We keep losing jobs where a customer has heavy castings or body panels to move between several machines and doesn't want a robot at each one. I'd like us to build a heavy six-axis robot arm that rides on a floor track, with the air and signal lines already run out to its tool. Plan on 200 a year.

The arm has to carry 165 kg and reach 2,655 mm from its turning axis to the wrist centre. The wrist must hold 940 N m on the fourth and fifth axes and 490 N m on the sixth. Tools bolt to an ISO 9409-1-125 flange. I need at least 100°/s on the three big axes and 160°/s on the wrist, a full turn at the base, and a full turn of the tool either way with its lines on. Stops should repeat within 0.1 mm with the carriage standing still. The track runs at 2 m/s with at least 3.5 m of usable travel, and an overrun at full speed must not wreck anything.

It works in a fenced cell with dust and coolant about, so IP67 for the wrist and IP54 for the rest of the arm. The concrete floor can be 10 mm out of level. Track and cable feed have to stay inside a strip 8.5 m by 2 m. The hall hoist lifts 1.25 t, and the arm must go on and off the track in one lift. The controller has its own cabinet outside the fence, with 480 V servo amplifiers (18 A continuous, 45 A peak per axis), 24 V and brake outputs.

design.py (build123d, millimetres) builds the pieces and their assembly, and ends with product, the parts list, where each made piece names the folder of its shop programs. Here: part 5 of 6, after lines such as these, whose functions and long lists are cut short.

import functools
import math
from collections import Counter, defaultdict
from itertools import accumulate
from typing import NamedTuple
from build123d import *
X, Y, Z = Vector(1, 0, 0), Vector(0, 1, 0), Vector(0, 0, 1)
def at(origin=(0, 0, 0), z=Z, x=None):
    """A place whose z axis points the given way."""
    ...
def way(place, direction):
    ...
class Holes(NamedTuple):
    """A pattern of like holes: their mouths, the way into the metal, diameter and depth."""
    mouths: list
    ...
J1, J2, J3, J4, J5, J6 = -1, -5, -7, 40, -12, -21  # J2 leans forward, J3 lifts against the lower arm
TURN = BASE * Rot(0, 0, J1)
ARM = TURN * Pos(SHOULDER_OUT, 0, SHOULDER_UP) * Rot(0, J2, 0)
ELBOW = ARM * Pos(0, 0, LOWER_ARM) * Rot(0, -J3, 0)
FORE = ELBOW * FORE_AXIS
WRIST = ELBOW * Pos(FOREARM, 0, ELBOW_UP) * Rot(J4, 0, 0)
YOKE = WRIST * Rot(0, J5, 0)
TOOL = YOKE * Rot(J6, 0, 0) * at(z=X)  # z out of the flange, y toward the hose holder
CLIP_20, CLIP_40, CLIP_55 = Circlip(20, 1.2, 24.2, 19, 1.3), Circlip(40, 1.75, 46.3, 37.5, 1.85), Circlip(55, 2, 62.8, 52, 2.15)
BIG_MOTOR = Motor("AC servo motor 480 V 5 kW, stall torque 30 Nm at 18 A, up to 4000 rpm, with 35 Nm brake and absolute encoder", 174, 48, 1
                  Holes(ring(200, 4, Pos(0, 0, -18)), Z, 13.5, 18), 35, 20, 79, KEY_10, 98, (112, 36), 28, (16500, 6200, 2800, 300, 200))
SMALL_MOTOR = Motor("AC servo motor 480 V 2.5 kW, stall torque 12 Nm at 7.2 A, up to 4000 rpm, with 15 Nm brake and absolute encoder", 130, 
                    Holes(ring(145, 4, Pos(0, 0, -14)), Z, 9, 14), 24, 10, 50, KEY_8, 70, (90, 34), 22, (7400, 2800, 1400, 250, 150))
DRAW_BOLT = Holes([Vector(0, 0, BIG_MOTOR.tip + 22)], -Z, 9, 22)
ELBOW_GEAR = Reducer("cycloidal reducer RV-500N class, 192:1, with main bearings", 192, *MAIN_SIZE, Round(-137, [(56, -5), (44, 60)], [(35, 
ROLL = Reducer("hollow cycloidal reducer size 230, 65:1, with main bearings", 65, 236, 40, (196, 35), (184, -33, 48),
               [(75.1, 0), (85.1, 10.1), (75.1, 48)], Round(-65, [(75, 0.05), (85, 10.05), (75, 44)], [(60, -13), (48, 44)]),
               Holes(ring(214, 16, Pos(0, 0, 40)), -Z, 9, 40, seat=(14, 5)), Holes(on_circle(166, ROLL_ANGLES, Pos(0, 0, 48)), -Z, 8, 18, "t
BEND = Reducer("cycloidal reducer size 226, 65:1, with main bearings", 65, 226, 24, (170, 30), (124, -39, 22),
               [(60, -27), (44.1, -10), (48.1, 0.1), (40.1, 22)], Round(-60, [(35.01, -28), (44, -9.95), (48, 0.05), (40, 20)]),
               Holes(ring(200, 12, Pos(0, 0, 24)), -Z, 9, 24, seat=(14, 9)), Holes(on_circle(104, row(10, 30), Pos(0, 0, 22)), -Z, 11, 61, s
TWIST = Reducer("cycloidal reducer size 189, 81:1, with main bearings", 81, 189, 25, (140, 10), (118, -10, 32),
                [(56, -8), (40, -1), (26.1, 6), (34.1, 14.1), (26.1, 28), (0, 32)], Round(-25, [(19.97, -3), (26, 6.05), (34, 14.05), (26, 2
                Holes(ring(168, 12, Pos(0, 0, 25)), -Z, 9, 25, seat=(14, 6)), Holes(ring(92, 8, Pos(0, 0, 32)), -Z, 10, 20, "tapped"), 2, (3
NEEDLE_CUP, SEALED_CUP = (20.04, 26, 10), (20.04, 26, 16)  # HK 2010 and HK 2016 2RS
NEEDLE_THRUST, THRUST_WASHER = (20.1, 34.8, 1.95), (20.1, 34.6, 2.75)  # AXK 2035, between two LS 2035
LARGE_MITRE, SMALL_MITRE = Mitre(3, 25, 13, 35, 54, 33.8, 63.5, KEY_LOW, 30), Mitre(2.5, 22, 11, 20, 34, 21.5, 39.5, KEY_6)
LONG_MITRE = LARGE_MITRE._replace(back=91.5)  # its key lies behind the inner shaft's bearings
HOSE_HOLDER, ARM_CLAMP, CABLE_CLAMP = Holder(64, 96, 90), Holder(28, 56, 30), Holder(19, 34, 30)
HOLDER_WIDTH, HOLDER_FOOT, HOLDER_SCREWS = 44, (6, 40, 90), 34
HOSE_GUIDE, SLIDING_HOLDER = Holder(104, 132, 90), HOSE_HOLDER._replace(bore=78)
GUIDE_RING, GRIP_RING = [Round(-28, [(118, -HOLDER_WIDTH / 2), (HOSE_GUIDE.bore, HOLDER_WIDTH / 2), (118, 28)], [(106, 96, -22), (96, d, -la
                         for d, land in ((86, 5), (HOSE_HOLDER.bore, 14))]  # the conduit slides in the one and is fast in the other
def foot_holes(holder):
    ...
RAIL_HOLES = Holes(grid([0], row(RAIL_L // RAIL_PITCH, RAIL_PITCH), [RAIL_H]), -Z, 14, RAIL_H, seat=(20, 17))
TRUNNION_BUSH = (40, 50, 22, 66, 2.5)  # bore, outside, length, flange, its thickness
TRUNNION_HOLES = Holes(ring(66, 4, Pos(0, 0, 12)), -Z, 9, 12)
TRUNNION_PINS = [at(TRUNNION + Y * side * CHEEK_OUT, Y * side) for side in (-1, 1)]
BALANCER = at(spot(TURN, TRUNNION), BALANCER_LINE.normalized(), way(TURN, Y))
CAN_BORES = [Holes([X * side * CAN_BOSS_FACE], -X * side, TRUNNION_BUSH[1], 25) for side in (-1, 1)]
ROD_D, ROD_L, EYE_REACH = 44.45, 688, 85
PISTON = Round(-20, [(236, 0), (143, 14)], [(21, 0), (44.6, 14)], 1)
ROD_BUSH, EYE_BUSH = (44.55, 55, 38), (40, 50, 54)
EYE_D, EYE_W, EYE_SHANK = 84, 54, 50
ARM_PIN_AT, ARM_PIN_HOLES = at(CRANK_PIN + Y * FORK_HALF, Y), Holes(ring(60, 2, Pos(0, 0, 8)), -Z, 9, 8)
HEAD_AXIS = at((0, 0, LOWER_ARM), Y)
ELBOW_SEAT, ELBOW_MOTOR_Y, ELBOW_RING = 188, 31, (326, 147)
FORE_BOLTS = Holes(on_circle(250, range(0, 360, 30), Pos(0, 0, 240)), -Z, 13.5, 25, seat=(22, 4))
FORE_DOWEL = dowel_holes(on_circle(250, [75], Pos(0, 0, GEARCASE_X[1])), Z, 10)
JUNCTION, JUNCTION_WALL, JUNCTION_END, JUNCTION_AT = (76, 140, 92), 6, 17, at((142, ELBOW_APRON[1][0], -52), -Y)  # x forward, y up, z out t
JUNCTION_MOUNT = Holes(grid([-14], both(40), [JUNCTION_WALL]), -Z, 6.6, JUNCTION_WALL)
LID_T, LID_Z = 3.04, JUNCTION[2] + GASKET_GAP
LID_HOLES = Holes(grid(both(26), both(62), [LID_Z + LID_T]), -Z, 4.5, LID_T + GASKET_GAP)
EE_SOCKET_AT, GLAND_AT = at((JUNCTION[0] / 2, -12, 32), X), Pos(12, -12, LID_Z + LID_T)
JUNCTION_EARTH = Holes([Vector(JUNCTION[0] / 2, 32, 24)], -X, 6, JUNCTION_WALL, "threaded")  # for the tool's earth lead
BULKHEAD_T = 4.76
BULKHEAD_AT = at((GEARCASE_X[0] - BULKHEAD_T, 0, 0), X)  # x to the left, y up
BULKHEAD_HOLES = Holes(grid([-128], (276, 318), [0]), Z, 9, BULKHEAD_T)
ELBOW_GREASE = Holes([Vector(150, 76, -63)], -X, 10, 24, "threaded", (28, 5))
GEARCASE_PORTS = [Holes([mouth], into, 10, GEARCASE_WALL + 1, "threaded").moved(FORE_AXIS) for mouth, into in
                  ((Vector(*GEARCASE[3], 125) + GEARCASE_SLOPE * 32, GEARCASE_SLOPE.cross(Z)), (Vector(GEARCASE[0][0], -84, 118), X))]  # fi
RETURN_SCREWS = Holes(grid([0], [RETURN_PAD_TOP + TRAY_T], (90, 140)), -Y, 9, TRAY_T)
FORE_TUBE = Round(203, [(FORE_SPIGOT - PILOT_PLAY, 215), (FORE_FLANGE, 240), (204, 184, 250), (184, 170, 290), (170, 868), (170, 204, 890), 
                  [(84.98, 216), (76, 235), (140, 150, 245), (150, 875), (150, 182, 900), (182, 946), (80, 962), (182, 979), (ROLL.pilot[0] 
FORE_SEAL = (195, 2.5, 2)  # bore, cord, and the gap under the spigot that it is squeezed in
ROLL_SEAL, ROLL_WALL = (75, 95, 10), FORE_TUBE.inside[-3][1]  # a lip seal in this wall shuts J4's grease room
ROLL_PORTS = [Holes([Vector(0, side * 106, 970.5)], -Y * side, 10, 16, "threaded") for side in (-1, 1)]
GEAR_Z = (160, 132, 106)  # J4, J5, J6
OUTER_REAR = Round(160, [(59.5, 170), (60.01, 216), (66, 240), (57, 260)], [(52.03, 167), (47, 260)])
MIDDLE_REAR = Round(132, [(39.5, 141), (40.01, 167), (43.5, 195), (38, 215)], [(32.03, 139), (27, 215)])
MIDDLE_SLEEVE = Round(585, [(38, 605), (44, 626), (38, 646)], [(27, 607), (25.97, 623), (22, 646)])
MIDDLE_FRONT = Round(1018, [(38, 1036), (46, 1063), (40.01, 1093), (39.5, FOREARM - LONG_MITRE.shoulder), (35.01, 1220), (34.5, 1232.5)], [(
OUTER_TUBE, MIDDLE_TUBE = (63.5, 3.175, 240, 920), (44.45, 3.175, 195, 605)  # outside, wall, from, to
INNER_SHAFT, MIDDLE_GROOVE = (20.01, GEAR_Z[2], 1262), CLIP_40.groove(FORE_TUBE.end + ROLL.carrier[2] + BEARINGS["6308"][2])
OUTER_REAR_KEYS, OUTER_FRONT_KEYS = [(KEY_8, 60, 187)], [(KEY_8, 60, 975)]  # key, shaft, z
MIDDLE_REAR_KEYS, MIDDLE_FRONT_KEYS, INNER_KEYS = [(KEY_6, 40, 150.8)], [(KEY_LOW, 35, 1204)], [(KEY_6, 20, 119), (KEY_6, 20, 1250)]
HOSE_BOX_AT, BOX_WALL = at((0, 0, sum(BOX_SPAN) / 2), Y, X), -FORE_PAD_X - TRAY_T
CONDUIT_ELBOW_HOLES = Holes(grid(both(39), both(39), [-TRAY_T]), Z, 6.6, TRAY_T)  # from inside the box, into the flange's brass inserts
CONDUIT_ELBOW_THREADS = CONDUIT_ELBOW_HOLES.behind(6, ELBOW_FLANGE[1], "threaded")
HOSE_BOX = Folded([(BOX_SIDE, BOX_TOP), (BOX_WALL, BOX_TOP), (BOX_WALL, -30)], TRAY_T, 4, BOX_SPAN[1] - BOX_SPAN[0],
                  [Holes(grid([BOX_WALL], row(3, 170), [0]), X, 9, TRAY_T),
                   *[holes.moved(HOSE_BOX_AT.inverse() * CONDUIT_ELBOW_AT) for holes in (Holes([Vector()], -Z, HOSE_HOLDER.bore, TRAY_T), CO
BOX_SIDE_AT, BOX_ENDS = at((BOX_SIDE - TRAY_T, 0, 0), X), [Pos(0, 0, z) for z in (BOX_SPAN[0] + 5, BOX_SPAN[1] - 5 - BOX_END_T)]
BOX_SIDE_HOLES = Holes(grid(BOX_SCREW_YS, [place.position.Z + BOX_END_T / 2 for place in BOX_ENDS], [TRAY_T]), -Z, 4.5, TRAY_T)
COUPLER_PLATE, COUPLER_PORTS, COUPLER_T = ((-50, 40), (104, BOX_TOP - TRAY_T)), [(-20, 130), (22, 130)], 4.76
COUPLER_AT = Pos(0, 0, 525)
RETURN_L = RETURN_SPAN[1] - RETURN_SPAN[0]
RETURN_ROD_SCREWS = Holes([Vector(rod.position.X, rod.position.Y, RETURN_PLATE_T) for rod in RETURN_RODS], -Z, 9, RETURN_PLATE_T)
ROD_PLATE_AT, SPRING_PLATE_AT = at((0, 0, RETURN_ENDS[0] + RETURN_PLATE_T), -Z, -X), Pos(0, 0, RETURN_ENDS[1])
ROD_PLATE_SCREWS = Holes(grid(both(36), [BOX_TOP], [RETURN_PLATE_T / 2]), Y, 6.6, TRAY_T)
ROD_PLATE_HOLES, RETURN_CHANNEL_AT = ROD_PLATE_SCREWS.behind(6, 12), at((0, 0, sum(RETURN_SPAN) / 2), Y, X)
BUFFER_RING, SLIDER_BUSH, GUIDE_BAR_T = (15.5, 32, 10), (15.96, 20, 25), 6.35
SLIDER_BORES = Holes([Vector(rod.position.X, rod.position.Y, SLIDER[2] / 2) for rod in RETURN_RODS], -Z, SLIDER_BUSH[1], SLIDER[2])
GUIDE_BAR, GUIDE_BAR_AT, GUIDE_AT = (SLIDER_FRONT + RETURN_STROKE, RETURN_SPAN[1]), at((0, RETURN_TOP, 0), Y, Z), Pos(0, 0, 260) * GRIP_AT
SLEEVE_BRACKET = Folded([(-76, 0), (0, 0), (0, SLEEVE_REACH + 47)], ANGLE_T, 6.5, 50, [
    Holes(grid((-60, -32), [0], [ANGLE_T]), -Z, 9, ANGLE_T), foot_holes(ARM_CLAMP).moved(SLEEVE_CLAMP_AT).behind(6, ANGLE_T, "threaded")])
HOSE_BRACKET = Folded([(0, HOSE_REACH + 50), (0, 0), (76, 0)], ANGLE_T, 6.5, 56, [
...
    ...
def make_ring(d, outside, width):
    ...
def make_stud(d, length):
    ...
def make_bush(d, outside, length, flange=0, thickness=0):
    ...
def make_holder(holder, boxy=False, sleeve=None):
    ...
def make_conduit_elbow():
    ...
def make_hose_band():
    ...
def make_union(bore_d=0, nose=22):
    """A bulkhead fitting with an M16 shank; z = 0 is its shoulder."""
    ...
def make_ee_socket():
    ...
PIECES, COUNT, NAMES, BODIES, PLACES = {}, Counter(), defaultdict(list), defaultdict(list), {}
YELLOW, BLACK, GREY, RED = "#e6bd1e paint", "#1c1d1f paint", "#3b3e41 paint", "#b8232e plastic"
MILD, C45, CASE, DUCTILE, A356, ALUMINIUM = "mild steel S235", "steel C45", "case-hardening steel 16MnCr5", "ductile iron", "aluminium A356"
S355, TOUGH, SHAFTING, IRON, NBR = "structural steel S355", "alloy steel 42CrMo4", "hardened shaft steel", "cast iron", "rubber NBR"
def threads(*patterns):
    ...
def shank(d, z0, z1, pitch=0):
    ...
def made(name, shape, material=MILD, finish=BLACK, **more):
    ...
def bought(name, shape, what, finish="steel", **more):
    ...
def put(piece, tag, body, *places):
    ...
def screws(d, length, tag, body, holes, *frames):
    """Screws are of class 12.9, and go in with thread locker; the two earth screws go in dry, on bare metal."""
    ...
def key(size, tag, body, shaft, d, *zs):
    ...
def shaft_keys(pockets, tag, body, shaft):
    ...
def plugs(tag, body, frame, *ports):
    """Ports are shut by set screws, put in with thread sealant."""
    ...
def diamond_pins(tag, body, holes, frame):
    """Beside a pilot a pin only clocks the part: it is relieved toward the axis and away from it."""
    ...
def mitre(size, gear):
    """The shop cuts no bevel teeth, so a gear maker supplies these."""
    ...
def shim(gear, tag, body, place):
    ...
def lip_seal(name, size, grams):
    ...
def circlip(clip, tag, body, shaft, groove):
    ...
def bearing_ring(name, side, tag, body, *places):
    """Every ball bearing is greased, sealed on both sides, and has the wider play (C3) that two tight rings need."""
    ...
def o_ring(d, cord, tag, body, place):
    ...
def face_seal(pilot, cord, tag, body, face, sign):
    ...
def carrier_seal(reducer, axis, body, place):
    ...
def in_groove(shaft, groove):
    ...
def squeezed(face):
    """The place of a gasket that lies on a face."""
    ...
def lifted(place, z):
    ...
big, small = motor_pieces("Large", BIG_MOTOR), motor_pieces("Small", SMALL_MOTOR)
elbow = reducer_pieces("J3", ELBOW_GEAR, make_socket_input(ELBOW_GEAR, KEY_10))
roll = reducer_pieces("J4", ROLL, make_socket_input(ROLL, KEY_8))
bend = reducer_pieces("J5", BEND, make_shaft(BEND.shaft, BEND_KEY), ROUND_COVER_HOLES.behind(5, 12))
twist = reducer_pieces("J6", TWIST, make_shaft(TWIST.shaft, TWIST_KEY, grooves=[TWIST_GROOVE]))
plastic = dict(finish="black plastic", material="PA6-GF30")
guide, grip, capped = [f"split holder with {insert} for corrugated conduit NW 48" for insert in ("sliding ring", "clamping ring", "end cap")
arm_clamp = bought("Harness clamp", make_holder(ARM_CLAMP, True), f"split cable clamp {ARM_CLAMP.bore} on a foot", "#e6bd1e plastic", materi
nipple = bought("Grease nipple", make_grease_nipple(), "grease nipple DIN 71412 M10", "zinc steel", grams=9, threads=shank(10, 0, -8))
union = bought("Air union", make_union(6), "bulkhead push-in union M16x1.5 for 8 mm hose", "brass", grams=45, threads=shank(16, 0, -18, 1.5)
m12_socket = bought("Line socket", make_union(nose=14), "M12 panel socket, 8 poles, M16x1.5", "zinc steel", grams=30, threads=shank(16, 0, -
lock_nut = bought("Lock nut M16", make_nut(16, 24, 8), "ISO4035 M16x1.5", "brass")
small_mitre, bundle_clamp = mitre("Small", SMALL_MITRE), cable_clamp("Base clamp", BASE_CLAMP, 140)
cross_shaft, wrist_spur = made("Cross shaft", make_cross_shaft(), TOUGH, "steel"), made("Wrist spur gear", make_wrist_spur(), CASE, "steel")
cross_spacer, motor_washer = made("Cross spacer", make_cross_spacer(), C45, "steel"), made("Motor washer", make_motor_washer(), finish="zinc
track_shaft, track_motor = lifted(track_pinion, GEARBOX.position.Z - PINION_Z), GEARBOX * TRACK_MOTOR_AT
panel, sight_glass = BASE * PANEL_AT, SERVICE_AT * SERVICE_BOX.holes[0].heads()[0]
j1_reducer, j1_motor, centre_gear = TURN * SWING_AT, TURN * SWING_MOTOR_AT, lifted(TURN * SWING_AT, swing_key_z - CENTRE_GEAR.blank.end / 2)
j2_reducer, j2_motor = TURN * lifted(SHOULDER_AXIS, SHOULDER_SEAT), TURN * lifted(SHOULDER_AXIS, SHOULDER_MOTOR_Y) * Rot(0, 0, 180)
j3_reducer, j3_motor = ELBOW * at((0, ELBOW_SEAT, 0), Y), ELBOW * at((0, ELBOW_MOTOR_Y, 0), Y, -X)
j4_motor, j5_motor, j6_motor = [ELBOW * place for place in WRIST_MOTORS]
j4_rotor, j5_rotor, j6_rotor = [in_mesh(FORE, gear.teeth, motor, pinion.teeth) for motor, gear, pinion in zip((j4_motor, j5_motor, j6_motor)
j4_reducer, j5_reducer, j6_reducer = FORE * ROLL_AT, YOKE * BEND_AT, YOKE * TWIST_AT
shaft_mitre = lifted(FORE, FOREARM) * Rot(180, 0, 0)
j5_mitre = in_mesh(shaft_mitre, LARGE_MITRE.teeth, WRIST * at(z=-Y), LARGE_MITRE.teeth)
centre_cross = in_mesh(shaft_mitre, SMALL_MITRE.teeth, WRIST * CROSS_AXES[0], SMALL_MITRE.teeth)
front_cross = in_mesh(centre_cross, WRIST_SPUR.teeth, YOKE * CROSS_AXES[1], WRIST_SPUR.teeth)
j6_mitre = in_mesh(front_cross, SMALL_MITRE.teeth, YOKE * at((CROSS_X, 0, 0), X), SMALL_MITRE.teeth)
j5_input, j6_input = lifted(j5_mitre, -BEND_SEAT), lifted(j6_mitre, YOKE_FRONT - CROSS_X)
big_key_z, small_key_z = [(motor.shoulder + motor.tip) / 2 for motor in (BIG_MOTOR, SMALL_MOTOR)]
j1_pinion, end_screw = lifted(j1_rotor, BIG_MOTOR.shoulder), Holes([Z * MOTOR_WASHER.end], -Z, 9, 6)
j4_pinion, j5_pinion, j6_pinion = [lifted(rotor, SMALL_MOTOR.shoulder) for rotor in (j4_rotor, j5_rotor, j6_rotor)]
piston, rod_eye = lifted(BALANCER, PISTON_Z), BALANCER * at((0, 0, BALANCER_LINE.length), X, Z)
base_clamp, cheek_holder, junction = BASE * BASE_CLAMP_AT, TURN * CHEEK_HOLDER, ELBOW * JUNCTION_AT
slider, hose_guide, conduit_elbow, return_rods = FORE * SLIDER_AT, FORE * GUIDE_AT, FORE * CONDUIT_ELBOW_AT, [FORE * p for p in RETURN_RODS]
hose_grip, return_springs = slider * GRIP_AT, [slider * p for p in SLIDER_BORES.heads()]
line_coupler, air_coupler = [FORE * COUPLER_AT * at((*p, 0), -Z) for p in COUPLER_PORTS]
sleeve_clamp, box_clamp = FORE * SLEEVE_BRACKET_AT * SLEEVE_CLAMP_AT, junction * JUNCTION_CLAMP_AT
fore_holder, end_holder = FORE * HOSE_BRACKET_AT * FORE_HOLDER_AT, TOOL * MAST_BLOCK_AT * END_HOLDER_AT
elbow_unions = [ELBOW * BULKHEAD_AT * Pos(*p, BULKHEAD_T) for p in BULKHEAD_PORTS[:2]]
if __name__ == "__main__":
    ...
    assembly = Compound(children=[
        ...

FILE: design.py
        *put(bought("Trunnion bush", make_bush(*TRUNNION_BUSH), "flanged self-lubricating bronze bush 40x50x22", "bronze", material="phosphor bronze"), "trunnion bushes", "balancer", *[BALANCER * h.heads()[0] for h in CAN_BORES]),  # Trunnion bush
        *put(made("Outer spring", make_outer_spring(), "spring steel", "blackened steel"), "springs", "balancer", piston),  # Outer spring
        *put(made("Inner spring", make_inner_spring(), "spring steel", "blackened steel"), "springs", "balancer", piston),  # Inner spring
        *put(made("Piston", make_piston(), C45, "steel"), "piston", "balancer rod", piston),  # Piston
        *put(made("Balancer rod", make_balancer_rod(), SHAFTING, "chrome"), "rod", "balancer rod", piston),  # Balancer rod
        *screws(20, 60, "piston screw", "balancer rod", Holes([Vector(0, 0, PISTON.start)], Z, 21, 20), piston),  # Screw M20x60
        *put(bought("Rod stud", make_stud(20, 64), "ROD M20x64"), "rod stud", "balancer rod", lifted(piston, ROD_L + 32)),  # Rod stud
        *put(made("Rod eye", make_rod_eye(), C45, "blackened steel"), "rod eye", "balancer rod", rod_eye),  # Rod eye
        *put(bought("Eye bush", make_bush(*EYE_BUSH), "self-lubricating bronze bush 40x50x54", "bronze", material="phosphor bronze"), "eye bush", "balancer rod", lifted(rod_eye, EYE_W / 2)),  # Eye bush
        *put(made("Trunnion pin", make_trunnion_pin(), TOUGH, "blackened steel"), "trunnion pins", "turntable", *[TURN * p for p in TRUNNION_PINS]),  # Trunnion pin
        *screws(8, 25, "trunnion screws", "turntable", TRUNNION_HOLES, *[TURN * p for p in TRUNNION_PINS]),  # Screw M8x25
        *put(made("Arm pin", make_arm_pin(), TOUGH, "blackened steel"), "arm pin", "lower arm", ARM * ARM_PIN_AT),  # Arm pin
        *screws(8, 20, "arm pin screws", "lower arm", ARM_PIN_HOLES, ARM * ARM_PIN_AT),  # Screw M8x20

        *put(elbow["carrier"], "J3 reducer", "lower arm", ARM * lifted(HEAD_AXIS, ELBOW_SEAT)),  # J3 reducer carrier
        *put(elbow["case"], "J3 reducer", "elbow", j3_reducer),  # J3 reducer case
        *put(elbow["input"], "J3 reducer", "J3 rotor", j3_reducer),  # J3 reducer input
        *face_seal(ELBOW_GEAR.pilot[0], 3, "J3 reducer seal", "elbow", j3_reducer, 1),  # O-ring 263x3
        *carrier_seal(ELBOW_GEAR, "J3", "lower arm", j3_reducer),  # O-ring 163x3
        *diamond_pins("J3 dowels", "elbow", ELBOW_GEAR.case_dowel, j3_reducer),  # Diamond pin 10
        *diamond_pins("J3 dowels", "lower arm", ELBOW_GEAR.carrier_dowel, ARM * lifted(HEAD_AXIS, ELBOW_SEAT)),  # Diamond pin 10
        *screws(12, 70, "J3 case screws", "elbow", ELBOW_GEAR.case_holes, j3_reducer),  # Screw M12x70
        *put(made("Elbow housing", make_elbow_housing(), A356, YELLOW), "elbow", "elbow", ELBOW),  # Elbow housing
        *put(big["stator"], "J3 motor", "elbow", j3_motor),  # Large motor stator
        *put(big["rotor"], "J3 motor", "J3 rotor", j3_motor * Rot(0, 0, 180)),  # Large motor rotor
        *put(big["brake"], "J3 motor", "elbow", j3_motor),  # Large motor brake
        *put(big["encoder"], "J3 motor", "elbow", j3_motor),  # Large motor encoder
        *put(big["cap"], "J3 motor", "elbow", j3_motor),  # Large motor cap
        *key(BIG_MOTOR.key, "J3 motor key", "J3 rotor", j3_motor * Rot(0, 0, 180), BIG_MOTOR.shaft, big_key_z),  # Key 10x8x50
        *face_seal(BIG_MOTOR.pilot, 3, "J3 motor seal", "elbow", j3_motor, -1),  # O-ring 117x3
        *screws(12, 35, "J3 motor screws", "elbow", BIG_MOTOR.holes, j3_motor),  # Screw M12x35
        *screws(8, 40, "J3 draw bolt", "J3 rotor", DRAW_BOLT, j3_motor),  # Screw M8x40
        *put(nipple, "elbow nipple", "elbow", *[ELBOW * p for p in ELBOW_GREASE.heads()]),  # Grease nipple
        *plugs("gearcase plugs", "elbow", ELBOW, *GEARCASE_PORTS),  # Grease plug
        *put(small["stator"], "J4 motor", "elbow", j4_motor),  # Small motor stator
        *put(small["rotor"], "J4 motor", "J4 rotor", j4_rotor),  # Small motor rotor
        *put(small["brake"], "J4 motor", "elbow", j4_motor),  # Small motor brake
        *put(small["encoder"], "J4 motor", "elbow", j4_motor),  # Small motor encoder
        *put(small["cap"], "J4 motor", "elbow", j4_motor),  # Small motor cap
        *key(SMALL_MOTOR.key, "J4 motor key", "J4 rotor", j4_rotor, SMALL_MOTOR.shaft, small_key_z),  # Key 8x7x32
        *face_seal(SMALL_MOTOR.pilot, 3, "J4 motor seal", "elbow", j4_motor, -1),  # O-ring 113x3
        *screws(8, 30, "J4 motor screws", "elbow", SMALL_MOTOR.holes, j4_motor),  # Screw M8x30
        *put(made("J4 pinion", make_j4_pinion(), CASE, "steel"), "J4 pinion", "J4 rotor", j4_pinion),  # J4 pinion
        *put(motor_washer, "J4 washer", "J4 rotor", j4_pinion),  # Motor washer
        *screws(8, 25, "J4 pinion screw", "J4 rotor", end_screw, j4_pinion),  # Screw M8x25
        *put(small["stator"], "J5 motor", "elbow", j5_motor),  # Small motor stator
        *put(small["rotor"], "J5 motor", "J5 rotor", j5_rotor),  # Small motor rotor
        *put(small["brake"], "J5 motor", "elbow", j5_motor),  # Small motor brake
        *put(small["encoder"], "J5 motor", "elbow", j5_motor),  # Small motor encoder
        *put(small["cap"], "J5 motor", "elbow", j5_motor),  # Small motor cap
        *key(SMALL_MOTOR.key, "J5 motor key", "J5 rotor", j5_rotor, SMALL_MOTOR.shaft, small_key_z),  # Key 8x7x32
        *face_seal(SMALL_MOTOR.pilot, 3, "J5 motor seal", "elbow", j5_motor, -1),  # O-ring 113x3
        *screws(8, 30, "J5 motor screws", "elbow", SMALL_MOTOR.holes, j5_motor),  # Screw M8x30
        *put(made("J5 pinion", make_j5_pinion(), CASE, "steel"), "J5 pinion", "J5 rotor", j5_pinion),  # J5 pinion
        *put(motor_washer, "J5 washer", "J5 rotor", j5_pinion),  # Motor washer
        *screws(8, 25, "J5 pinion screw", "J5 rotor", end_screw, j5_pinion),  # Screw M8x25
        *put(small["stator"], "J6 motor", "elbow", j6_motor),  # Small motor stator
        *put(small["rotor"], "J6 motor", "J6 rotor", j6_rotor),  # Small motor rotor
        *put(small["brake"], "J6 motor", "elbow", j6_motor),  # Small motor brake
        *put(small["encoder"], "J6 motor", "elbow", j6_motor),  # Small motor encoder
        *put(small["cap"], "J6 motor", "elbow", j6_motor),  # Small motor cap
        *key(SMALL_MOTOR.key, "J6 motor key", "J6 rotor", j6_rotor, SMALL_MOTOR.shaft, small_key_z),  # Key 8x7x32
        *face_seal(SMALL_MOTOR.pilot, 3, "J6 motor seal", "elbow", j6_motor, -1),  # O-ring 113x3
        *screws(8, 30, "J6 motor screws", "elbow", SMALL_MOTOR.holes, j6_motor),  # Screw M8x30
        *put(made("J6 pinion", make_j6_pinion(), CASE, "steel"), "J6 pinion", "J6 rotor", j6_pinion),  # J6 pinion
        *put(motor_washer, "J6 washer", "J6 rotor", j6_pinion),  # Motor washer
        *screws(8, 25, "J6 pinion screw", "J6 rotor", end_screw, j6_pinion),  # Screw M8x25
        *put(made("Junction box", make_junction_box(), ALUMINIUM, YELLOW), "junction", "elbow", junction),  # Junction box
        *screws(6, 16, "junction screws", "elbow", JUNCTION_MOUNT, junction),  # Screw M6x16
        *screws(6, 12, "tool earth", "elbow", JUNCTION_EARTH, junction),  # Screw M6x12
        *put(made("Junction gasket", make_junction_gasket(), NBR, "black rubber"), "junction gasket", "elbow", squeezed(lifted(junction, JUNCTION[2]))),  # Junction gasket
        *put(made("Junction lid", make_junction_lid(), finish=YELLOW), "junction lid", "elbow", lifted(junction, LID_Z)),  # Junction lid
        *screws(4, 12, "junction lid screws", "elbow", LID_HOLES, junction),  # Screw M4x12
        *put(bought("Tool socket", make_ee_socket(), "end-effector socket M16x1.5, 8 poles, solder cups, with cap", "#2a62b8 plastic", grams=40, threads=shank(16, 0, -18, 1.5)), "tool socket", "elbow", junction * EE_SOCKET_AT),  # Tool socket
        *put(bought("Cable gland", make_union(6.2, 40), "cable gland M16x1.5 with bend relief", "brass", grams=50, threads=shank(16, 0, -18, 1.5)), "gland", "elbow", junction * GLAND_AT),  # Cable gland
        *put(lock_nut, "gland nut", "elbow", lifted(junction * GLAND_AT, -LID_T) * Rot(180, 0, 0)),  # Lock nut M16
        *put(lock_nut, "socket nut", "elbow", lifted(junction * EE_SOCKET_AT, -JUNCTION_WALL) * Rot(180, 0, 0)),  # Lock nut M16
        *put(arm_clamp, "box clamp", "elbow", box_clamp),  # Harness clamp
        *screws(6, 16, "box clamp screws", "elbow", foot_holes(ARM_CLAMP), box_clamp),  # Screw M6x16
        *put(made("Bulkhead plate", make_bulkhead_plate()), "bulkhead", "elbow", ELBOW * BULKHEAD_AT),  # Bulkhead plate
        *screws(8, 16, "bulkhead screws", "elbow", BULKHEAD_HOLES, ELBOW * BULKHEAD_AT),  # Screw M8x16
        *put(union, "elbow unions", "elbow", *elbow_unions),  # Air union
        *put(lock_nut, "elbow nuts", "elbow", *[lifted(p, -BULKHEAD_T) * Rot(180, 0, 0) for p in elbow_unions]),  # Lock nut M16

        *put(made("Forearm", make_forearm(), A356, YELLOW), "forearm", "elbow", FORE),  # Forearm
        *o_ring(*FORE_SEAL[:2], "forearm seal", "elbow", lifted(FORE, FORE_TUBE.start - FORE_SEAL[2] / 2)),  # O-ring 195x2.5
        *screws(12, 40, "forearm screws", "elbow", FORE_BOLTS, FORE),  # Screw M12x40
        *diamond_pins("forearm dowel", "elbow", FORE_DOWEL, FORE),  # Diamond pin 10
        *put(lip_seal("J4 seal", ROLL_SEAL, 45), "J4 seal", "elbow", lifted(FORE, ROLL_WALL - ROLL_SEAL[2])),  # J4 seal
        *plugs("forearm plugs", "elbow", FORE, *ROLL_PORTS),  # Grease plug
        *put(made("Outer rear stub", make_outer_rear_stub(), S355, "steel"), "outer stubs", "outer shaft", FORE),  # Outer rear stub
        *put(made("Outer front stub", make_outer_front_stub(), S355, "steel"), "outer stubs", "outer shaft", FORE),  # Outer front stub
        *put(made("Outer tube", make_outer_tube(), S355, "steel"), "outer tube", "outer shaft", FORE),  # Outer tube
        *shaft_keys(OUTER_REAR_KEYS + OUTER_FRONT_KEYS, "outer keys", "outer shaft", FORE),  # Key 8x7x32
        *put(made("J4 gear", make_j4_gear(), CASE, "steel"), "J4 gear", "outer shaft", lifted(FORE, GEAR_Z[0])),  # J4 gear
        *bearing_ring("6912", "inner", "outer rear", "outer shaft", lifted(FORE, FORE_TUBE.start)),  # Bearing 6912 inner
        *bearing_ring("6912", "outer", "outer rear", "elbow", lifted(FORE, FORE_TUBE.start)),  # Bearing 6912 outer
        *put(made("Middle rear stub", make_middle_rear_stub(), S355, "steel"), "middle stubs", "middle shaft", FORE),  # Middle rear stub
        *put(made("Middle front stub", make_middle_front_stub(), S355, "steel"), "middle stubs", "middle shaft", FORE),  # Middle front stub
        *put(made("Middle tube", make_middle_tube(), S355, "steel"), "middle tubes", "middle shaft", FORE, lifted(FORE, MIDDLE_SLEEVE.outside[1][1] - MIDDLE_TUBE[2])),  # Middle tube
        *put(made("Middle sleeve", make_middle_sleeve(), S355, "steel"), "middle sleeve", "middle shaft", FORE),  # Middle sleeve
        *put(bought("Sealed needle bearing", make_ring(*SEALED_CUP), "drawn cup needle roller bearing HK2016-2RS", grams=18), "sealed cup", "middle shaft", lifted(FORE, MIDDLE_SLEEVE.inside[0][1])),  # Sealed needle bearing
        *shaft_keys(MIDDLE_REAR_KEYS, "middle keys", "middle shaft", FORE),  # Key 6x6x18
        *shaft_keys(MIDDLE_FRONT_KEYS, "middle keys", "middle shaft", FORE),  # Key 10x6x28
        *put(made("J5 gear", make_j5_gear(), CASE, "steel"), "J5 gear", "middle shaft", lifted(FORE, GEAR_Z[1])),  # J5 gear
        *bearing_ring("6808", "inner", "middle rear", "middle shaft", lifted(FORE, OUTER_REAR.start)),  # Bearing 6808 inner
        *bearing_ring("6808", "outer", "middle rear", "outer shaft", lifted(FORE, OUTER_REAR.start)),  # Bearing 6808 outer
        *bearing_ring("6308", "inner", "middle front", "middle shaft", lifted(j4_reducer, ROLL.carrier[2])),  # Bearing 6308 inner
        *bearing_ring("6308", "outer", "middle front", "wrist", lifted(j4_reducer, ROLL.carrier[2])),  # Bearing 6308 outer
        *circlip(CLIP_40, "middle clip", "middle shaft", FORE, MIDDLE_GROOVE),  # Circlip 40
        *put(made("Inner shaft", make_inner_shaft(), TOUGH, "steel"), "inner shaft", "inner shaft", FORE),  # Inner shaft
        *shaft_keys(INNER_KEYS, "inner keys", "inner shaft", FORE),  # Key 6x6x18
        *put(made("J6 gear", make_j6_gear(), CASE, "steel"), "J6 gear", "inner shaft", lifted(FORE, GEAR_Z[2])),  # J6 gear
        *bearing_ring("6804", "inner", "inner rear", "inner shaft", lifted(FORE, MIDDLE_REAR.start)),  # Bearing 6804 inner
        *bearing_ring("6804", "outer", "inner rear", "middle shaft", lifted(FORE, MIDDLE_REAR.start)),  # Bearing 6804 outer
        *put(bought("Needle bearing", make_ring(*NEEDLE_CUP), "drawn cup needle roller bearing HK2010", grams=12), "needle cup", "middle shaft", lifted(FORE, MIDDLE_FRONT.end - NEEDLE_CUP[2])),  # Needle bearing
        *put(bought("Thrust washer", make_ring(*THRUST_WASHER), "hardened, ground bearing washer LS2035", grams=14), "thrust washers", "middle shaft", *[lifted(FORE, MIDDLE_FRONT.end + z) for z in (0, THRUST_WASHER[2] + NEEDLE_THRUST[2])]),  # Thrust washer
        *put(bought("Thrust bearing", make_ring(*NEEDLE_THRUST), "needle thrust bearing AXK2035", grams=5), "thrust bearing", "middle shaft", lifted(FORE, MIDDLE_FRONT.end + THRUST_WASHER[2])),  # Thrust bearing

        *put(roll["case"], "J4 reducer", "elbow", j4_reducer),  # J4 reducer case
        *put(roll["carrier"], "J4 reducer", "wrist", j4_reducer * Rot(0, 0, J4)),  # J4 reducer carrier
        *put(roll["input"], "J4 reducer", "outer shaft", j4_reducer),  # J4 reducer input
        *face_seal(ROLL.pilot[0], 2, "J4 reducer seal", "elbow", j4_reducer, 1),  # O-ring 198x2
        *carrier_seal(ROLL, "J4", "wrist", j4_reducer),  # O-ring 142x2
        *diamond_pins("J4 dowels", "elbow", ROLL.case_dowel, j4_reducer),  # Diamond pin 8
        *diamond_pins("J4 dowels", "wrist", ROLL.carrier_dowel, j4_reducer * Rot(0, 0, J4)),  # Diamond pin 8
        *screws(8, 50, "J4 case screws", "elbow", ROLL.case_holes, j4_reducer),  # Screw M8x50
        *put(made("Wrist housing", make_wrist_housing(), DUCTILE, YELLOW), "wrist", "wrist", WRIST),  # Wrist housing
        *plugs("wrist plugs", "wrist", WRIST, *WRIST_PORTS),  # Grease plug
        *screws(8, 30, "J4 carrier screws", "wrist", WRIST_BOLTS, WRIST),  # Screw M8x30
        *put(mitre("Long", LONG_MITRE), "middle mitre", "middle mitre", shaft_mitre),  # Long mitre gear
        *shim(LONG_MITRE, "middle shim", "middle shaft", shaft_mitre),  # Shim 35
        *put(mitre("Large", LARGE_MITRE), "J5 mitre", "J5 input", j5_mitre),  # Large mitre gear
        *shim(LARGE_MITRE, "J5 shim", "J5 input", j5_mitre),  # Shim 35
        *put(small_mitre, "inner mitre", "inner mitre", shaft_mitre),  # Small mitre gear
        *shim(SMALL_MITRE, "inner shim", "inner shaft", shaft_mitre),  # Shim 20
        *put(made("Yoke", make_yoke(), DUCTILE, YELLOW), "yoke", "yoke", YOKE),  # Yoke
        *plugs("yoke plugs", "yoke", YOKE, *YOKE_PORTS, *SPUR_PORTS),  # Grease plug
        *put(bend["case"], "J5 reducer", "yoke", j5_reducer),  # J5 reducer case
        *put(bend["carrier"], "J5 reducer", "wrist", WRIST * BEND_AT),  # J5 reducer carrier
        *put(bend["input"], "J5 reducer", "J5 input", j5_input),  # J5 reducer input
        *shaft_keys([BEND_KEY], "J5 input key", "J5 input", j5_input),  # Key 10x6x28
        *face_seal(BEND.pilot[0], 2, "J5 reducer seal", "yoke", j5_reducer, 1),  # O-ring 172x2
        *carrier_seal(BEND, "J5", "wrist", j5_reducer),  # O-ring 84x2
        *diamond_pins("J5 dowels", "yoke", BEND.case_dowel, j5_reducer),  # Diamond pin 8
        *diamond_pins("J5 dowels", "wrist", BEND.carrier_dowel, WRIST * BEND_AT),  # Diamond pin 8
        *face_seal(BEND.pilot[0], 2, "cover seal", "yoke", lifted(j5_reducer, BEND.flange), -1),  # O-ring 172x2
        *screws(8, 30, "J5 case screws", "yoke", BEND.case_holes, j5_reducer),  # Screw M8x30
        *screws(10, 65, "J5 carrier screws", "wrist", BEND.carrier_holes, WRIST * BEND_AT),  # Screw M10x65
        *put(made("Round cover", make_round_cover(), ALUMINIUM, YELLOW), "round cover", "yoke", j5_reducer),  # Round cover
        *screws(5, 20, "round cover screws", "yoke", ROUND_COVER_HOLES, j5_reducer),  # Screw M5x20
        *put(made("Centre cartridge", make_centre_cartridge(), C45, "steel"), "centre cartridge", "wrist", WRIST * CROSS_AXES[0]),  # Centre cartridge
        *screws(5, 14, "centre cartridge screws", "wrist", CENTRE_CARTRIDGE_HOLES, WRIST * CROSS_AXES[0]),  # Screw M5x14
        *put(cross_shaft, "centre cross shaft", "centre cross", centre_cross),  # Cross shaft
        *bearing_ring("6004", "inner", "centre near", "centre cross", lifted(centre_cross, CROSS_SPACER.start - 12)),  # Bearing 6004 inner
        *bearing_ring("6004", "outer", "centre near", "wrist", lifted(centre_cross, CROSS_SPACER.start - 12)),  # Bearing 6004 outer
        *bearing_ring("6004", "inner", "centre far", "centre cross", lifted(centre_cross, CROSS_SPACER.end)),  # Bearing 6004 inner
        *bearing_ring("6004", "outer", "centre far", "wrist", lifted(centre_cross, CROSS_SPACER.end)),  # Bearing 6004 outer
        *put(cross_spacer, "centre spacer", "centre cross", centre_cross),  # Cross spacer
        *shaft_keys(CROSS_SHAFT_KEYS, "centre cross keys", "centre cross", centre_cross),  # Key 6x6x18
        *put(small_mitre, "centre mitre", "centre cross", centre_cross),  # Small mitre gear
        *put(wrist_spur, "centre spur", "centre spur", centre_cross),  # Wrist spur gear
        *shim(SMALL_MITRE, "centre shim", "centre cross", centre_cross),  # Shim 20
        *circlip(CLIP_20, "cross clips", "centre cross", centre_cross, CROSS_GROOVE),  # Circlip 20
        *put(lip_seal("Yoke seal", YOKE_SEAL, 40), "yoke seal", "yoke", YOKE * lifted(CROSS_AXES[0], CENTRE_BORES[1][1])),  # Yoke seal
        *bearing_ring("16011", "inner", "yoke support", "wrist", YOKE * lifted(CROSS_AXES[0], CENTRE_BORES[0][1])),  # Bearing 16011 inner
        *bearing_ring("16011", "outer", "yoke support", "yoke", YOKE * lifted(CROSS_AXES[0], CENTRE_BORES[0][1])),  # Bearing 16011 outer
        *o_ring(56, 2, "centre ring", "wrist", in_groove(WRIST * CROSS_AXES[0], CENTRE_GROOVES[0])),  # O-ring 56x2
        *circlip(CLIP_55, "support clip", "wrist", WRIST * CROSS_AXES[0], CENTRE_GROOVES[1]),  # Circlip 55
        *put(made("Front cartridge", make_front_cartridge(), C45, "steel"), "front cartridge", "yoke", YOKE * CROSS_AXES[1]),  # Front cartridge
        *screws(5, 14, "front cartridge screws", "yoke", FRONT_CARTRIDGE_HOLES, YOKE * CROSS_AXES[1]),  # Screw M5x14
        *put(cross_shaft, "front cross shaft", "front cross", front_cross),  # Cross shaft
        *bearing_ring("6004", "inner", "front near", "front cross", lifted(front_cross, CROSS_SPACER.start - 12)),  # Bearing 6004 inner
        *bearing_ring("6004", "outer", "front near", "yoke", lifted(front_cross, CROSS_SPACER.start - 12)),  # Bearing 6004 outer
        *bearing_ring("6004", "inner", "front far", "front cross", lifted(front_cross, CROSS_SPACER.end)),  # Bearing 6004 inner
        *bearing_ring("6004", "outer", "front far", "yoke", lifted(front_cross, CROSS_SPACER.end)),  # Bearing 6004 outer
        *put(cross_spacer, "front spacer", "front cross", front_cross),  # Cross spacer
        *shaft_keys(CROSS_SHAFT_KEYS, "front cross keys", "front cross", front_cross),  # Key 6x6x18
        *put(small_mitre, "front mitre", "front cross", front_cross),  # Small mitre gear
        *put(wrist_spur, "front spur", "front cross", front_cross),  # Wrist spur gear
        *shim(SMALL_MITRE, "front shim", "front cross", front_cross),  # Shim 20
        *circlip(CLIP_20, "cross clips", "front cross", front_cross, CROSS_GROOVE),  # Circlip 20
        *put(made("Side gasket", make_side_gasket(), NBR, "black rubber"), "side gasket", "yoke", squeezed(YOKE * lifted(SIDE_COVER_AT, SIDE_COVER_T))),  # Side gasket
        *put(made("Side cover", make_side_cover(), finish=YELLOW), "side cover", "yoke", YOKE * SIDE_COVER_AT),  # Side cover
        *screws(4, 12, "side cover screws", "yoke", SIDE_COVER_HOLES, YOKE),  # Screw M4x12

        *put(twist["case"], "J6 reducer", "yoke", j6_reducer),  # J6 reducer case
        *put(twist["carrier"], "J6 reducer", "flange", lifted(TOOL, YOKE_FRONT)),  # J6 reducer carrier
        *put(twist["input"], "J6 reducer", "J6 input", j6_input),  # J6 reducer input
        *shaft_keys([TWIST_KEY], "J6 input key", "J6 input", j6_input),  # Key 6x6x18
        *put(small_mitre, "J6 mitre", "J6 input", j6_mitre),  # Small mitre gear
        *shim(SMALL_MITRE, "J6 shim", "J6 input", j6_mitre),  # Shim 20
        *circlip(CLIP_20, "J6 clip", "J6 input", j6_input, TWIST_GROOVE),  # Circlip 20
        *face_seal(TWIST.pilot[0], 2, "J6 reducer seal", "yoke", j6_reducer, 1),  # O-ring 142x2
        *diamond_pins("J6 dowels", "yoke", TWIST.case_dowel, j6_reducer),  # Diamond pin 8
        *diamond_pins("J6 dowels", "flange", TWIST.carrier_dowel, lifted(TOOL, YOKE_FRONT)),  # Diamond pin 8
        *screws(8, 30, "J6 case screws", "yoke", TWIST.case_holes, j6_reducer),  # Screw M8x30
        *put(made("Tool flange", make_tool_flange(), C45, "blackened steel"), "flange", "flange", TOOL),  # Tool flange
        *screws(10, 25, "flange screws", "flange", FLANGE_BOLTS, TOOL),  # Screw M10x25

        *put(made("Hose box", make_hose_box()), "hose box", "elbow", FORE * HOSE_BOX_AT),  # Hose box
        *put(made("Hose box side", make_hose_box_side()), "box side", "elbow", FORE * BOX_SIDE_AT),  # Hose box side
        *put(made("Hose box end", make_hose_box_end()), "box ends", "elbow", *[FORE * p for p in BOX_ENDS]),  # Hose box end
        *screws(4, 12, "box side screws", "elbow", BOX_SIDE_HOLES, FORE * BOX_SIDE_AT),  # Screw M4x12
        *screws(8, 16, "hose box screws", "elbow", HOSE_BOX.holes[0], FORE * HOSE_BOX_AT),  # Screw M8x16
        *put(made("Coupler plate", make_coupler_plate()), "coupler plate", "elbow", FORE * COUPLER_AT),  # Coupler plate
        *put(m12_socket, "couplers", "elbow", line_coupler),  # Line socket
        *put(union, "couplers", "elbow", air_coupler),  # Air union
        *put(lock_nut, "coupler nuts", "elbow", *[lifted(p, -COUPLER_T) * Rot(180, 0, 0) for p in (line_coupler, air_coupler)]),  # Lock nut M16
        *put(bought("Conduit elbow", make_conduit_elbow(), "flanged 90 degree elbow for corrugated conduit NW 48", grams=480, threads=threads(CONDUIT_ELBOW_THREADS), **plastic), "conduit elbow", "elbow", conduit_elbow),  # Conduit elbow
        *screws(6, 12, "conduit elbow screws", "elbow", CONDUIT_ELBOW_HOLES, conduit_elbow),  # Screw M6x12
        *put(made("Return channel", make_return_channel()), "return channel", "elbow", FORE * RETURN_CHANNEL_AT),  # Return channel
        *screws(8, 16, "return screws", "elbow", RETURN_SCREWS, FORE),  # Screw M8x16
        *put(made("Spring plate", make_spring_plate()), "spring plate", "elbow", FORE * SPRING_PLATE_AT),  # Spring plate
        *put(made("Rod plate", make_rod_plate()), "rod plate", "elbow", FORE * ROD_PLATE_AT),  # Rod plate
        *screws(6, 12, "rod plate screws", "elbow", ROD_PLATE_SCREWS, FORE * ROD_PLATE_AT),  # Screw M6x12
        *put(made("Return rod", make_return_rod(), SHAFTING, "chrome"), "return rods", "elbow", *return_rods),  # Return rod
        *screws(8, 25, "rear rod screws", "elbow", RETURN_ROD_SCREWS, FORE * ROD_PLATE_AT),  # Screw M8x25
        *screws(8, 25, "front rod screws", "elbow", RETURN_ROD_SCREWS, FORE * SPRING_PLATE_AT),  # Screw M8x25
        *put(bought("Buffer ring", make_ring(*BUFFER_RING), "rubber buffer ring 32 x 10 for a 5/8 in rod", "black rubber", material=NBR), "buffer rings", "elbow", *return_rods),  # Buffer ring
        *put(made("Return spring", make_return_spring(), "spring steel", "steel"), "return springs", "elbow", *return_springs),  # Return spring
        *put(made("Hose slider", make_hose_slider(), ALUMINIUM), "slider", "hose slide", slider),  # Hose slider
        *put(bought("Slider bush", make_bush(*SLIDER_BUSH), "self-lubricating bronze bush 5/8 in x 20 x 25", "bronze", material="phosphor bronze"), "slider bushes", "hose slide", *[slider * Rot(0, turn, 0) * p for turn in (0, 180) for p in SLIDER_BORES.heads()]),  # Slider bush
        *put(bought("Hose grip", make_holder(HOSE_GUIDE), grip, grams=450, **plastic), "grip", "hose slide", hose_grip),  # Hose grip
        *put(bought("Grip ring", make_round(GRIP_RING), grip, "white plastic", material="PA6", grams=180), "grip", "hose slide", hose_grip),  # Grip ring
        *screws(6, 20, "grip screws", "hose slide", foot_holes(HOSE_GUIDE), hose_grip),  # Screw M6x20
        *put(made("Guide bar", make_guide_bar()), "guide bar", "elbow", FORE * GUIDE_BAR_AT),  # Guide bar
        *put(bought("Hose guide", make_holder(HOSE_GUIDE), guide, grams=450, **plastic), "guide", "elbow", hose_guide),  # Hose guide
        *put(bought("Guide ring", make_round(GUIDE_RING), guide, "white plastic", material="PA6", grams=130), "guide", "elbow", hose_guide),  # Guide ring
        *screws(6, 12, "guide screws", "elbow", foot_holes(HOSE_GUIDE), hose_guide),  # Screw M6x12
        *put(made("Sleeve bracket", make_sleeve_bracket(), finish=YELLOW), "fore brackets", "elbow", FORE * SLEEVE_BRACKET_AT),  # Sleeve bracket
        *put(made("Hose bracket", make_hose_bracket()), "fore brackets", "elbow", FORE * HOSE_BRACKET_AT),  # Hose bracket
        *screws(8, 20, "fore bracket screws", "elbow", SLEEVE_BRACKET.holes[0], FORE * SLEEVE_BRACKET_AT),  # Screw M8x20
        *screws(8, 20, "fore bracket screws", "elbow", HOSE_BRACKET.holes[0], FORE * HOSE_BRACKET_AT),  # Screw M8x20
        *put(arm_clamp, "fore holders", "elbow", sleeve_clamp),  # Harness clamp
        *put(bought("Capped hose holder", make_holder(HOSE_HOLDER), capped, grams=420, **plastic), "fore holders", "elbow", fore_holder),  # Capped hose holder
        *put(bought("Hose cap", make_round(HOSE_CAP), capped, "aluminium", grams=150), "fore holders", "elbow", fore_holder),  # Hose cap
        *screws(6, 12, "fore holder screws", "elbow", foot_holes(ARM_CLAMP), sleeve_clamp),  # Screw M6x12
        *screws(6, 12, "fore holder screws", "elbow", foot_holes(HOSE_HOLDER), fore_holder),  # Screw M6x12
        *put(made("Hose collar", make_hose_collar()), "collar", "flange", lifted(TOOL, COLLAR_Z)),  # Hose collar
        *put(made("Collar cap", make_collar_cap()), "collar cap", "flange", lifted(TOOL, COLLAR_Z)),  # Collar cap
        *screws(6, 35, "collar screw", "flange", COLLAR_HOLES[0], lifted(TOOL, COLLAR_Z)),  # Screw M6x35
        *put(made("Hose mast", make_hose_mast()), "mast", "flange", TOOL * at((0, 0, MAST_Z), Y)),  # Hose mast
        *put(made("Mast block", make_mast_block(), ALUMINIUM), "mast block", "flange", TOOL * MAST_BLOCK_AT),  # Mast block
        *screws(8, 16, "mast screws", "flange", MAST_SCREWS, TOOL * MAST_BLOCK_AT * Pos((MAST_BLOCK[0] - MAST_D) / 2 - 16, 0, 0)),  # Screw M8x16
        *put(bought("End holder", make_holder(END_HOLDER, sleeve=END_SLEEVE), "ball-joint holder with trumpet and cable star for conduit NW 48", grams=1100, threads=threads(END_HOLDER_SCREWS.behind(6, HOLDER_FOOT[0], "threaded")), **plastic), "end holder", "flange", end_holder),  # End holder
        *put(bought("Hose band", make_hose_band(), "worm-drive hose clip 70-90", "stainless steel", grams=35), "hose band", "flange", end_holder),  # Hose band
        *screws(6, 45, "end holder screws", "flange", END_HOLDER_SCREWS, end_holder),  # Screw M6x45
    ])

    # ------------------------------------------------------------ order of assembly
    def of(*tags):
        return [copy for tag in tags for copy in NAMES.get(tag, [tag])]

    def first(*tags):
        return [{"put": of(*tags)}]

    def bring(direction, travel, *tags):
        return [{"put": of(*tags), "from": direction, "travel": travel}]

    def singly(direction, travel, *tags):
        return [step for copy in of(*tags) for step in bring(direction, travel, copy)]

    def drive(travel, *tags, axis=Z):
        """Each copy comes along its own axis; those that lie alike come in one step."""
        alike = defaultdict(list)
        for copy in of(*tags):
            alike[tuple(round(v, 5) + 0.0 for v in way(PLACES[copy], axis))].append(copy)
        return [step for direction, copies in alike.items() for step in bring(direction, travel, *copies)]

    def each(travel, *tags, axis=Z):
        return [step for copy in of(*tags) for step in drive(travel, copy, axis=axis)]

    def bench(name, steps, direction, travel):
        return [{"group": name, "steps": steps}, *bring(direction, travel, "@" + name)]

    def rings(tag):
        return f"{tag} inner", f"{tag} outer"

    def sealed_reducer(axis, place):
        return first(f"{axis} reducer") + bring(way(place, -Z), 150, f"{axis} reducer seal") + drive(60, *NAMES[f"{axis} carrier seal"]) + drive(50, f"{axis} dowels")

    def fit_motor(axis, place):
        pinion = [step for part in ("pinion", "washer", "pinion screw") for step in drive(100, *NAMES[f"{axis} {part}"])] * (axis != "track")
        steps = first(f"{axis} motor") + bring(way(place, Z), 90, f"{axis} motor seal") + drive(20, f"{axis} motor key", axis=X) + pinion
        return bench(f"{axis} motor", steps, way(place, -Z), 130) + drive(40, f"{axis} motor screws")

    def fit_mitre(axis, place):
        out = way(place, -Z)
        return bring(out, 40, f"{axis} shim") + [{"put": of(f"{axis} input key"), "path": [way(place, X) * 4, out * 40]}] + bring(out, 40, f"{axis} mitre")

    def cartridge(name, place):
        out, (near_key, far_key) = way(place, Z), of(f"{name} cross keys")
        keys = drive(20, near_key, axis=X) + [{"put": [far_key], "path": [way(place, X) * 4, out * 30]}]
        return bench(f"{name} cartridge", first(f"{name} cross shaft") + bring(out, 90, *rings(f"{name} near")) + bring(out, 90, f"{name} spacer")
                     + bring(out, 90, f"{name} cartridge") + bring(out, 40, *rings(f"{name} far")) + bring(-out, 40, f"{name} shim") + keys
                     + bring(-out, 50, "centre ring") * (name == "centre") + bring(-out, 40, f"{name} mitre"), out, 120) + drive(60, f"{name} cartridge screws")

    def welded_shaft(middle, *pairs):
        return first(middle) + [step for rear, front in map(of, pairs) for step in bring(-ahead, 40, rear) + bring(ahead, 40, front)]

    left, ahead, across, outward, back = way(TURN, Y), way(FORE, Z), way(WRIST, Y), way(TOOL, Z), way(panel, Z)
    laid_first = 2 * len(RAIL_HOLES.mouths)
    order = [
        *first("ties"), *singly(Z, 200, "left beams", "right beams"), *bring(Z, 200, "bearers"), *singly(Z, 200, "splices"), *drive(50, "splice screws", "splice dowels"),
        *bring(Z, 200, "gussets"), *bring(-X, 50, "zero lug"),
        *singly(Z, 50, "rail seats", "rack seats"),
        *[step for k, (plate, arm, flange) in enumerate(zip(of("tray plates"), of("tray arms"), of("tray flanges")))
          for step in bench(f"tray arm {k + 1}", first(plate) + singly(X, 30, arm, flange), X, 50)], *drive(30, "tray arm screws"),
        *[step for k, tray in enumerate(of("trays")) for step in bench(f"tray {k + 1}", first(tray) + bring(-Z, 50, *of("sleepers")[2 * k:2 * k + 2]), X, 100)],
        *drive(30, "tray screws"), *bring(-Y, 50, "End plate-1"), *bring(Y, 50, "End plate-2"),
        *[step for k, (jack, nut) in enumerate(zip(of("jacks"), of("jack nuts"))) for step in bench(f"jack {k + 1}", first(jack) + bring(-Z, 70, nut), Z, 100)],
        *bring(-Z, 30, "pads"), *drive(120, "anchors"), *drive(40, "anchor nuts"),
        *drive(20, "tray nuts"), *bring(Z, 100, "covers"), *drive(30, "cover screws"), *singly(Z, 60, "racks"), *drive(60, "rack screws"),
        *singly(Z, 60, *of("rails")[:2]), *drive(50, *of("rail screws")[:laid_first]),
        *[{"put": [block], "path": [[0, 1500, 0], [0, 0, 200]]} for block in of("blocks")],
        *bring(Z, 60, *of("rails")[2:]), *drive(50, *of("rail screws")[laid_first:]), *drive(40, "buffers"),
        *bench("carriage", first("carriage") + bring(Z, 50, "risers", "motor rest", "adjuster"), Z, 100), *drive(60, "block screws"),
        *drive(40, "base dowels", "rest pad"),
        {"group": "felt pinion", "steps": first("felt arm") + bring(-Z, 40, "felt")},
        {"put": ["@felt pinion"], "path": [[-20, 0, 0], [0, -100, 0], [0, 0, 200]]}, *drive(50, "felt arm screws"),
        {"group": "track drive", "steps": first("drive plate") + bring(Z, 130, "gearbox") + each(40, "gearbox screws") + drive(20, "pinion key", axis=X)
         + bring(-Z, 70, "track pinion") + bring(-Z, 30, "pinion washer") + drive(40, "pinion screw")},
        {"put": ["@track drive"], "path": [[-11, 0, 0], [0, 0, 200]]},
        *drive(300, "adjuster screws"), *drive(300, "adjuster nuts"), *drive(20, "drive plate washers"), *each(40, "drive plate screws"), *fit_motor("track", track_motor),
        *drive(30, "deck clamps", axis=X), *drive(30, "deck clamp screws"), *bring(-X, 30, "zero block"), *drive(40, "zero block screws"),
        *bench("pedestal", first("turntable")
               + bench("J1 gearing", sealed_reducer("J1", j1_reducer) + bring(Z, 90, *rings("lower centre")) + drive(20, "centre key", axis=X)
                       + bring(Z, 70, "centre gear") + bring(Z, 30, *rings("upper centre")), -Z, 100)
               + drive(120, "J1 case screws") + bench("base", first("base") + drive(30, "pipe seal", "base plug"), -Z, 50) + drive(70, "J1 carrier screws")
               + bench("cable pipe", first("pipe") + bring(-Z, 230, "pipe ring"), Z, 240) + drive(30, "pipe screws")
               + drive(200, "base clamp", axis=X) + drive(150, "base clamp screws"), Z, 400),
        *each(20, "base washers"), *each(80, "base bolts"),
        *drive(20, "shoulder pads", "table nipples", "table plug"), *drive(30, "table clamps", axis=X), *each(30, "table clamp screws"), *fit_motor("J1", j1_motor),
        *bring(Z, 30, "cable mast"), *drive(30, "cable mast screws"), *drive(20, "mast clamps", axis=X), *drive(20, "mast clamp screws"),
        *bench("J2 gearing", sealed_reducer("J2", j2_reducer), left, 150), *drive(90, "J2 case screws"), *fit_motor("J2", j2_motor), *drive(120, "J2 draw bolt"),
        *bench("lower arm", first("lower arm") + drive(20, "elbow pads", "arm plugs"), left, 100), *drive(170, "J2 carrier screws"),
        *bench("balancer", first("can") + drive(50, "rod bush", "trunnion bushes", "can plug") + bring(way(BALANCER, -Z), 520, "springs")
               + bench("plunger", first("rod") + bring(way(BALANCER, -Z), 30, "piston") + drive(70, "piston screw"), way(BALANCER, -Z), 720)
               + bring(way(BALANCER, -Z), 220, "can cap") + drive(40, "can screws") + drive(40, "rod stud")
               + bench("jacking screw", first("jacking screw") + drive(40, "jacking nut", axis=-Z), way(BALANCER, -Z), 40)
               + bench("rod eye", first("rod eye") + drive(60, "eye bush"), way(BALANCER, Z), 40), way(BALANCER, -Z), 700),
        *drive(70, "trunnion pins"), *drive(30, "trunnion screws"), *drive(130, "arm pin"), *drive(30, "arm pin screws"),
        *bench("elbow", first("elbow") + bench("J3 gearing", sealed_reducer("J3", j3_reducer), left, 150) + drive(90, "J3 case screws") + drive(20, "elbow nipple", "gearcase plugs")
               + fit_motor("J3", j3_motor) + drive(180, "J3 draw bolt"), -left, 120),
        *drive(100, "J3 carrier screws"), *drive(30, "forearm seal"),
        *bench("forearm", first("forearm") + drive(70, "J4 seal", "forearm plugs", "forearm dowel") + bench("outer shaft", welded_shaft("outer tube", "outer stubs"), ahead, 870) + bring(-ahead, 70, *rings("outer rear"))
               + each(10, "outer keys", axis=X) + bring(-ahead, 60, "J4 gear") + bench("J4 gearing", sealed_reducer("J4", j4_reducer), ahead, 80) + drive(60, "J4 case screws")
               + bench("middle shaft", welded_shaft("middle sleeve", "middle tubes", "middle stubs") + bring(-ahead, 500, "sealed cup"), ahead, 950) + bring(-ahead, 50, *rings("middle rear")) + bring(ahead, 200, *rings("middle front")) + drive(170, "middle clip") + bring(ahead, 60, "middle shim")
               + each(10, "middle keys", axis=X) + bring(-ahead, 40, "J5 gear") + bring(ahead, 60, "middle mitre") + each(40, "needle cup", "Thrust washer-1", "thrust bearing", "Thrust washer-2")
               + bench("inner shaft", first("inner shaft") + bring(ahead, 40, "inner shim") + drive(10, of("inner keys")[1], axis=X) + bring(ahead, 40, "inner mitre"), ahead, 1170)
               + bring(-ahead, 50, *rings("inner rear")) + drive(10, of("inner keys")[0], axis=X) + bring(-ahead, 40, "J6 gear"), ahead, 130),
        *each(50, "forearm screws"), *bring(ahead, 220, "wrist"), *drive(35, "J4 carrier screws"), *bring(outward, 200, "yoke"), *drive(30, "wrist plugs", "yoke plugs"),
        *bench("J5 gearing", sealed_reducer("J5", j5_reducer) + fit_mitre("J5", j5_input), -across, 80),
        *drive(80, "J5 case screws", "J5 carrier screws"), *singly(-across, 30, "cover seal", "round cover"), *drive(40, "round cover screws"),
        *cartridge("centre", centre_cross), *bring(across, 50, "yoke seal"), *bring(across, 50, *rings("yoke support")), *drive(30, "support clip"), *cartridge("front", front_cross),
        *singly(across, 30, "centre spur", "front spur"), *drive(20, "cross clips"),
        *singly(across, 20, "side gasket", "side cover"), *drive(20, "side cover screws"),
        *bench("J6 gearing", sealed_reducer("J6", j6_reducer) + fit_mitre("J6", j6_input) + drive(20, "J6 clip", axis=-Z), outward, 60),
        *drive(40, "J6 case screws"), *drive(20, "flange"), *drive(50, "flange screws"),
        *fit_motor("J4", j4_motor), *fit_motor("J5", j5_motor), *fit_motor("J6", j6_motor),
        *bench("junction box", first("junction") + drive(10, "box clamp", axis=X) + drive(20, "box clamp screws"), -left, 150),
        *drive(100, "junction screws"), *drive(40, "tool socket", "tool earth"), *drive(28, "socket nut"),
        *bench("bulkhead", first("bulkhead") + drive(30, "elbow unions") + drive(30, "elbow nuts"), -ahead, 40), *drive(30, "bulkhead screws"),
        *bring(left, 30, "harness rail"), *drive(30, "harness rail screws"), *bring(left, 30, "arm holders"), *drive(30, "arm holder screws"),
        *bench("hose box", first("hose box") + drive(20, "box ends", "coupler plate", axis=-Y) + singly(way(FORE, Y), 70, "return channel", "spring plate", "guide bar")
               + drive(30, "couplers") + drive(30, "coupler nuts") + drive(20, "conduit elbow") + drive(25, "conduit elbow screws")
               + bench("spring return", first("rod plate") + drive(20, "return rods") + drive(30, "rear rod screws") + drive(RETURN_L, "buffer rings")
                       + bench("slider", first("slider") + drive(30, "slider bushes"), ahead, RETURN_L) + drive(RETURN_L, "return springs"), -ahead, RETURN_L)
               + drive(30, "front rod screws", "rod plate screws") + drive(20, "grip", "guide", axis=X) + drive(25, "grip screws", "guide screws"), way(FORE, Y), 200),
        *drive(30, "hose box screws", "return screws"), *drive(30, "fore brackets"), *drive(30, "fore bracket screws"), *drive(30, "fore holders", axis=X), *drive(30, "fore holder screws"),
        *bench("hose collar", first("collar") + bring(outward, 20, "mast"), outward, 40), *bring(outward, 40, "collar cap"), *drive(40, "collar screw"),
        *drive(70, "mast block", axis=Y), *drive(20, "mast screws"), *drive(20, "end holder", axis=X), *drive(30, "hose band"), *drive(60, "end holder screws"),
        *drive(20, "junction gasket"), *bench("junction lid", first("junction lid") + drive(30, "gland") + drive(30, "gland nut"), -left, 40), *drive(20, "junction lid screws"),
        *drive(10, "box side"), *drive(20, "box side screws"), *drive(20, "earth screws", "panel gasket"),
        *bench("panel", first("panel") + bring(back, 80, "sockets", "panel unions") + drive(20, "socket screws") + drive(20, "panel nuts", "standoffs")
               + drive(20, "board") + drive(20, "board screws") + drive(70, "cells") + drive(20, "battery lid") + drive(20, "battery lid screw"), back, 90),
        *drive(20, "panel screws"),
        *bench("outrigger", first("boom") + bring(-Z, 30, "boom pad") + bring(Z, 30, "posts") + bring(Z, 30, "shelves") + bring(-Y, 30, "service plate")
               + each(30, "service fittings", "service nuts") + drive(30, "oiler") + drive(30, "oiler screws")
               + bench("service box", first("service box") + drive(20, "service sides") + each(20, "sight glass", "sight nut"), Z, 140) + drive(20, "service screws"), Y, 200),
        *drive(60, "boom screws"), *drive(20, "shelf nuts"), *[{"put": of(chain), "path": [[0, 0, 3], [0, 100, 0], [0, 0, 1000]]} for chain in ("Wide chain", "Narrow chain")],
        *each(90, "fixed end screws", "moving end screws"),
    ]

    # ------------------------------------------------------------ joins; all welds are MAG fillets, and TIG seams on the shafts
    def joined(kind, *pairs):
        """Each copy of the first tag with its share of the second's."""
        return [[a, of(second)[k * len(of(second)) // len(of(tag))], kind] for tag, second in pairs for k, a in enumerate(of(tag))]

    beams = [beam for pair in zip(of("left beams"), of("right beams")) for beam in pair]
    joins = [
        *[[part, beams[k // 2 * 2 + side], "weld"] for tag in ("ties", "bearers") for k, part in enumerate(of(tag)) for side in (0, 1)],
        *[[part, beams[(k + 1) // 2 * 2 + side], "weld"] for k, part in enumerate(of("splices")) for side in (0, 1)],
        *[[part, beam, "weld"] for part, beam in (*zip(of("rail seats"), beams), *zip(of("rack seats"), beams[1::2]), *zip(sorted(2 * of("end plates")), beams[:2] + beams[-2:]), ("Zero lug-1", beams[0]))],
        *[[part, host, "weld"] for k, part in enumerate(of("gussets")) for host in (of("ties")[k // 4], beams[k // 8 * 2 + k // 2 % 2])],
        *joined("weld", ("tray arms", "tray plates"), ("tray arms", "tray flanges"), ("sleepers", "trays"), ("risers", "carriage"), ("motor rest", "carriage"), ("adjuster", "carriage"),
                ("boom pad", "boom"), ("posts", "boom"), ("service plate", "boom"), ("Low shelf-1", "Short post-1"), ("Low shelf-1", "Tall post-1"),
                ("High shelf-1", "Tall post-1"), ("High shelf-1", "Tall post-2"), ("Service floor-1", "Service post-1"), ("service sides", "service box"),
                ("outer stubs", "outer tube"), ("middle stubs", "middle tubes"), ("middle tubes", "middle sleeve"),
                ("box ends", "hose box"), ("coupler plate", "hose box"), ("return channel", "hose box"), ("spring plate", "return channel"), ("guide bar", "return channel"), ("mast", "collar")),
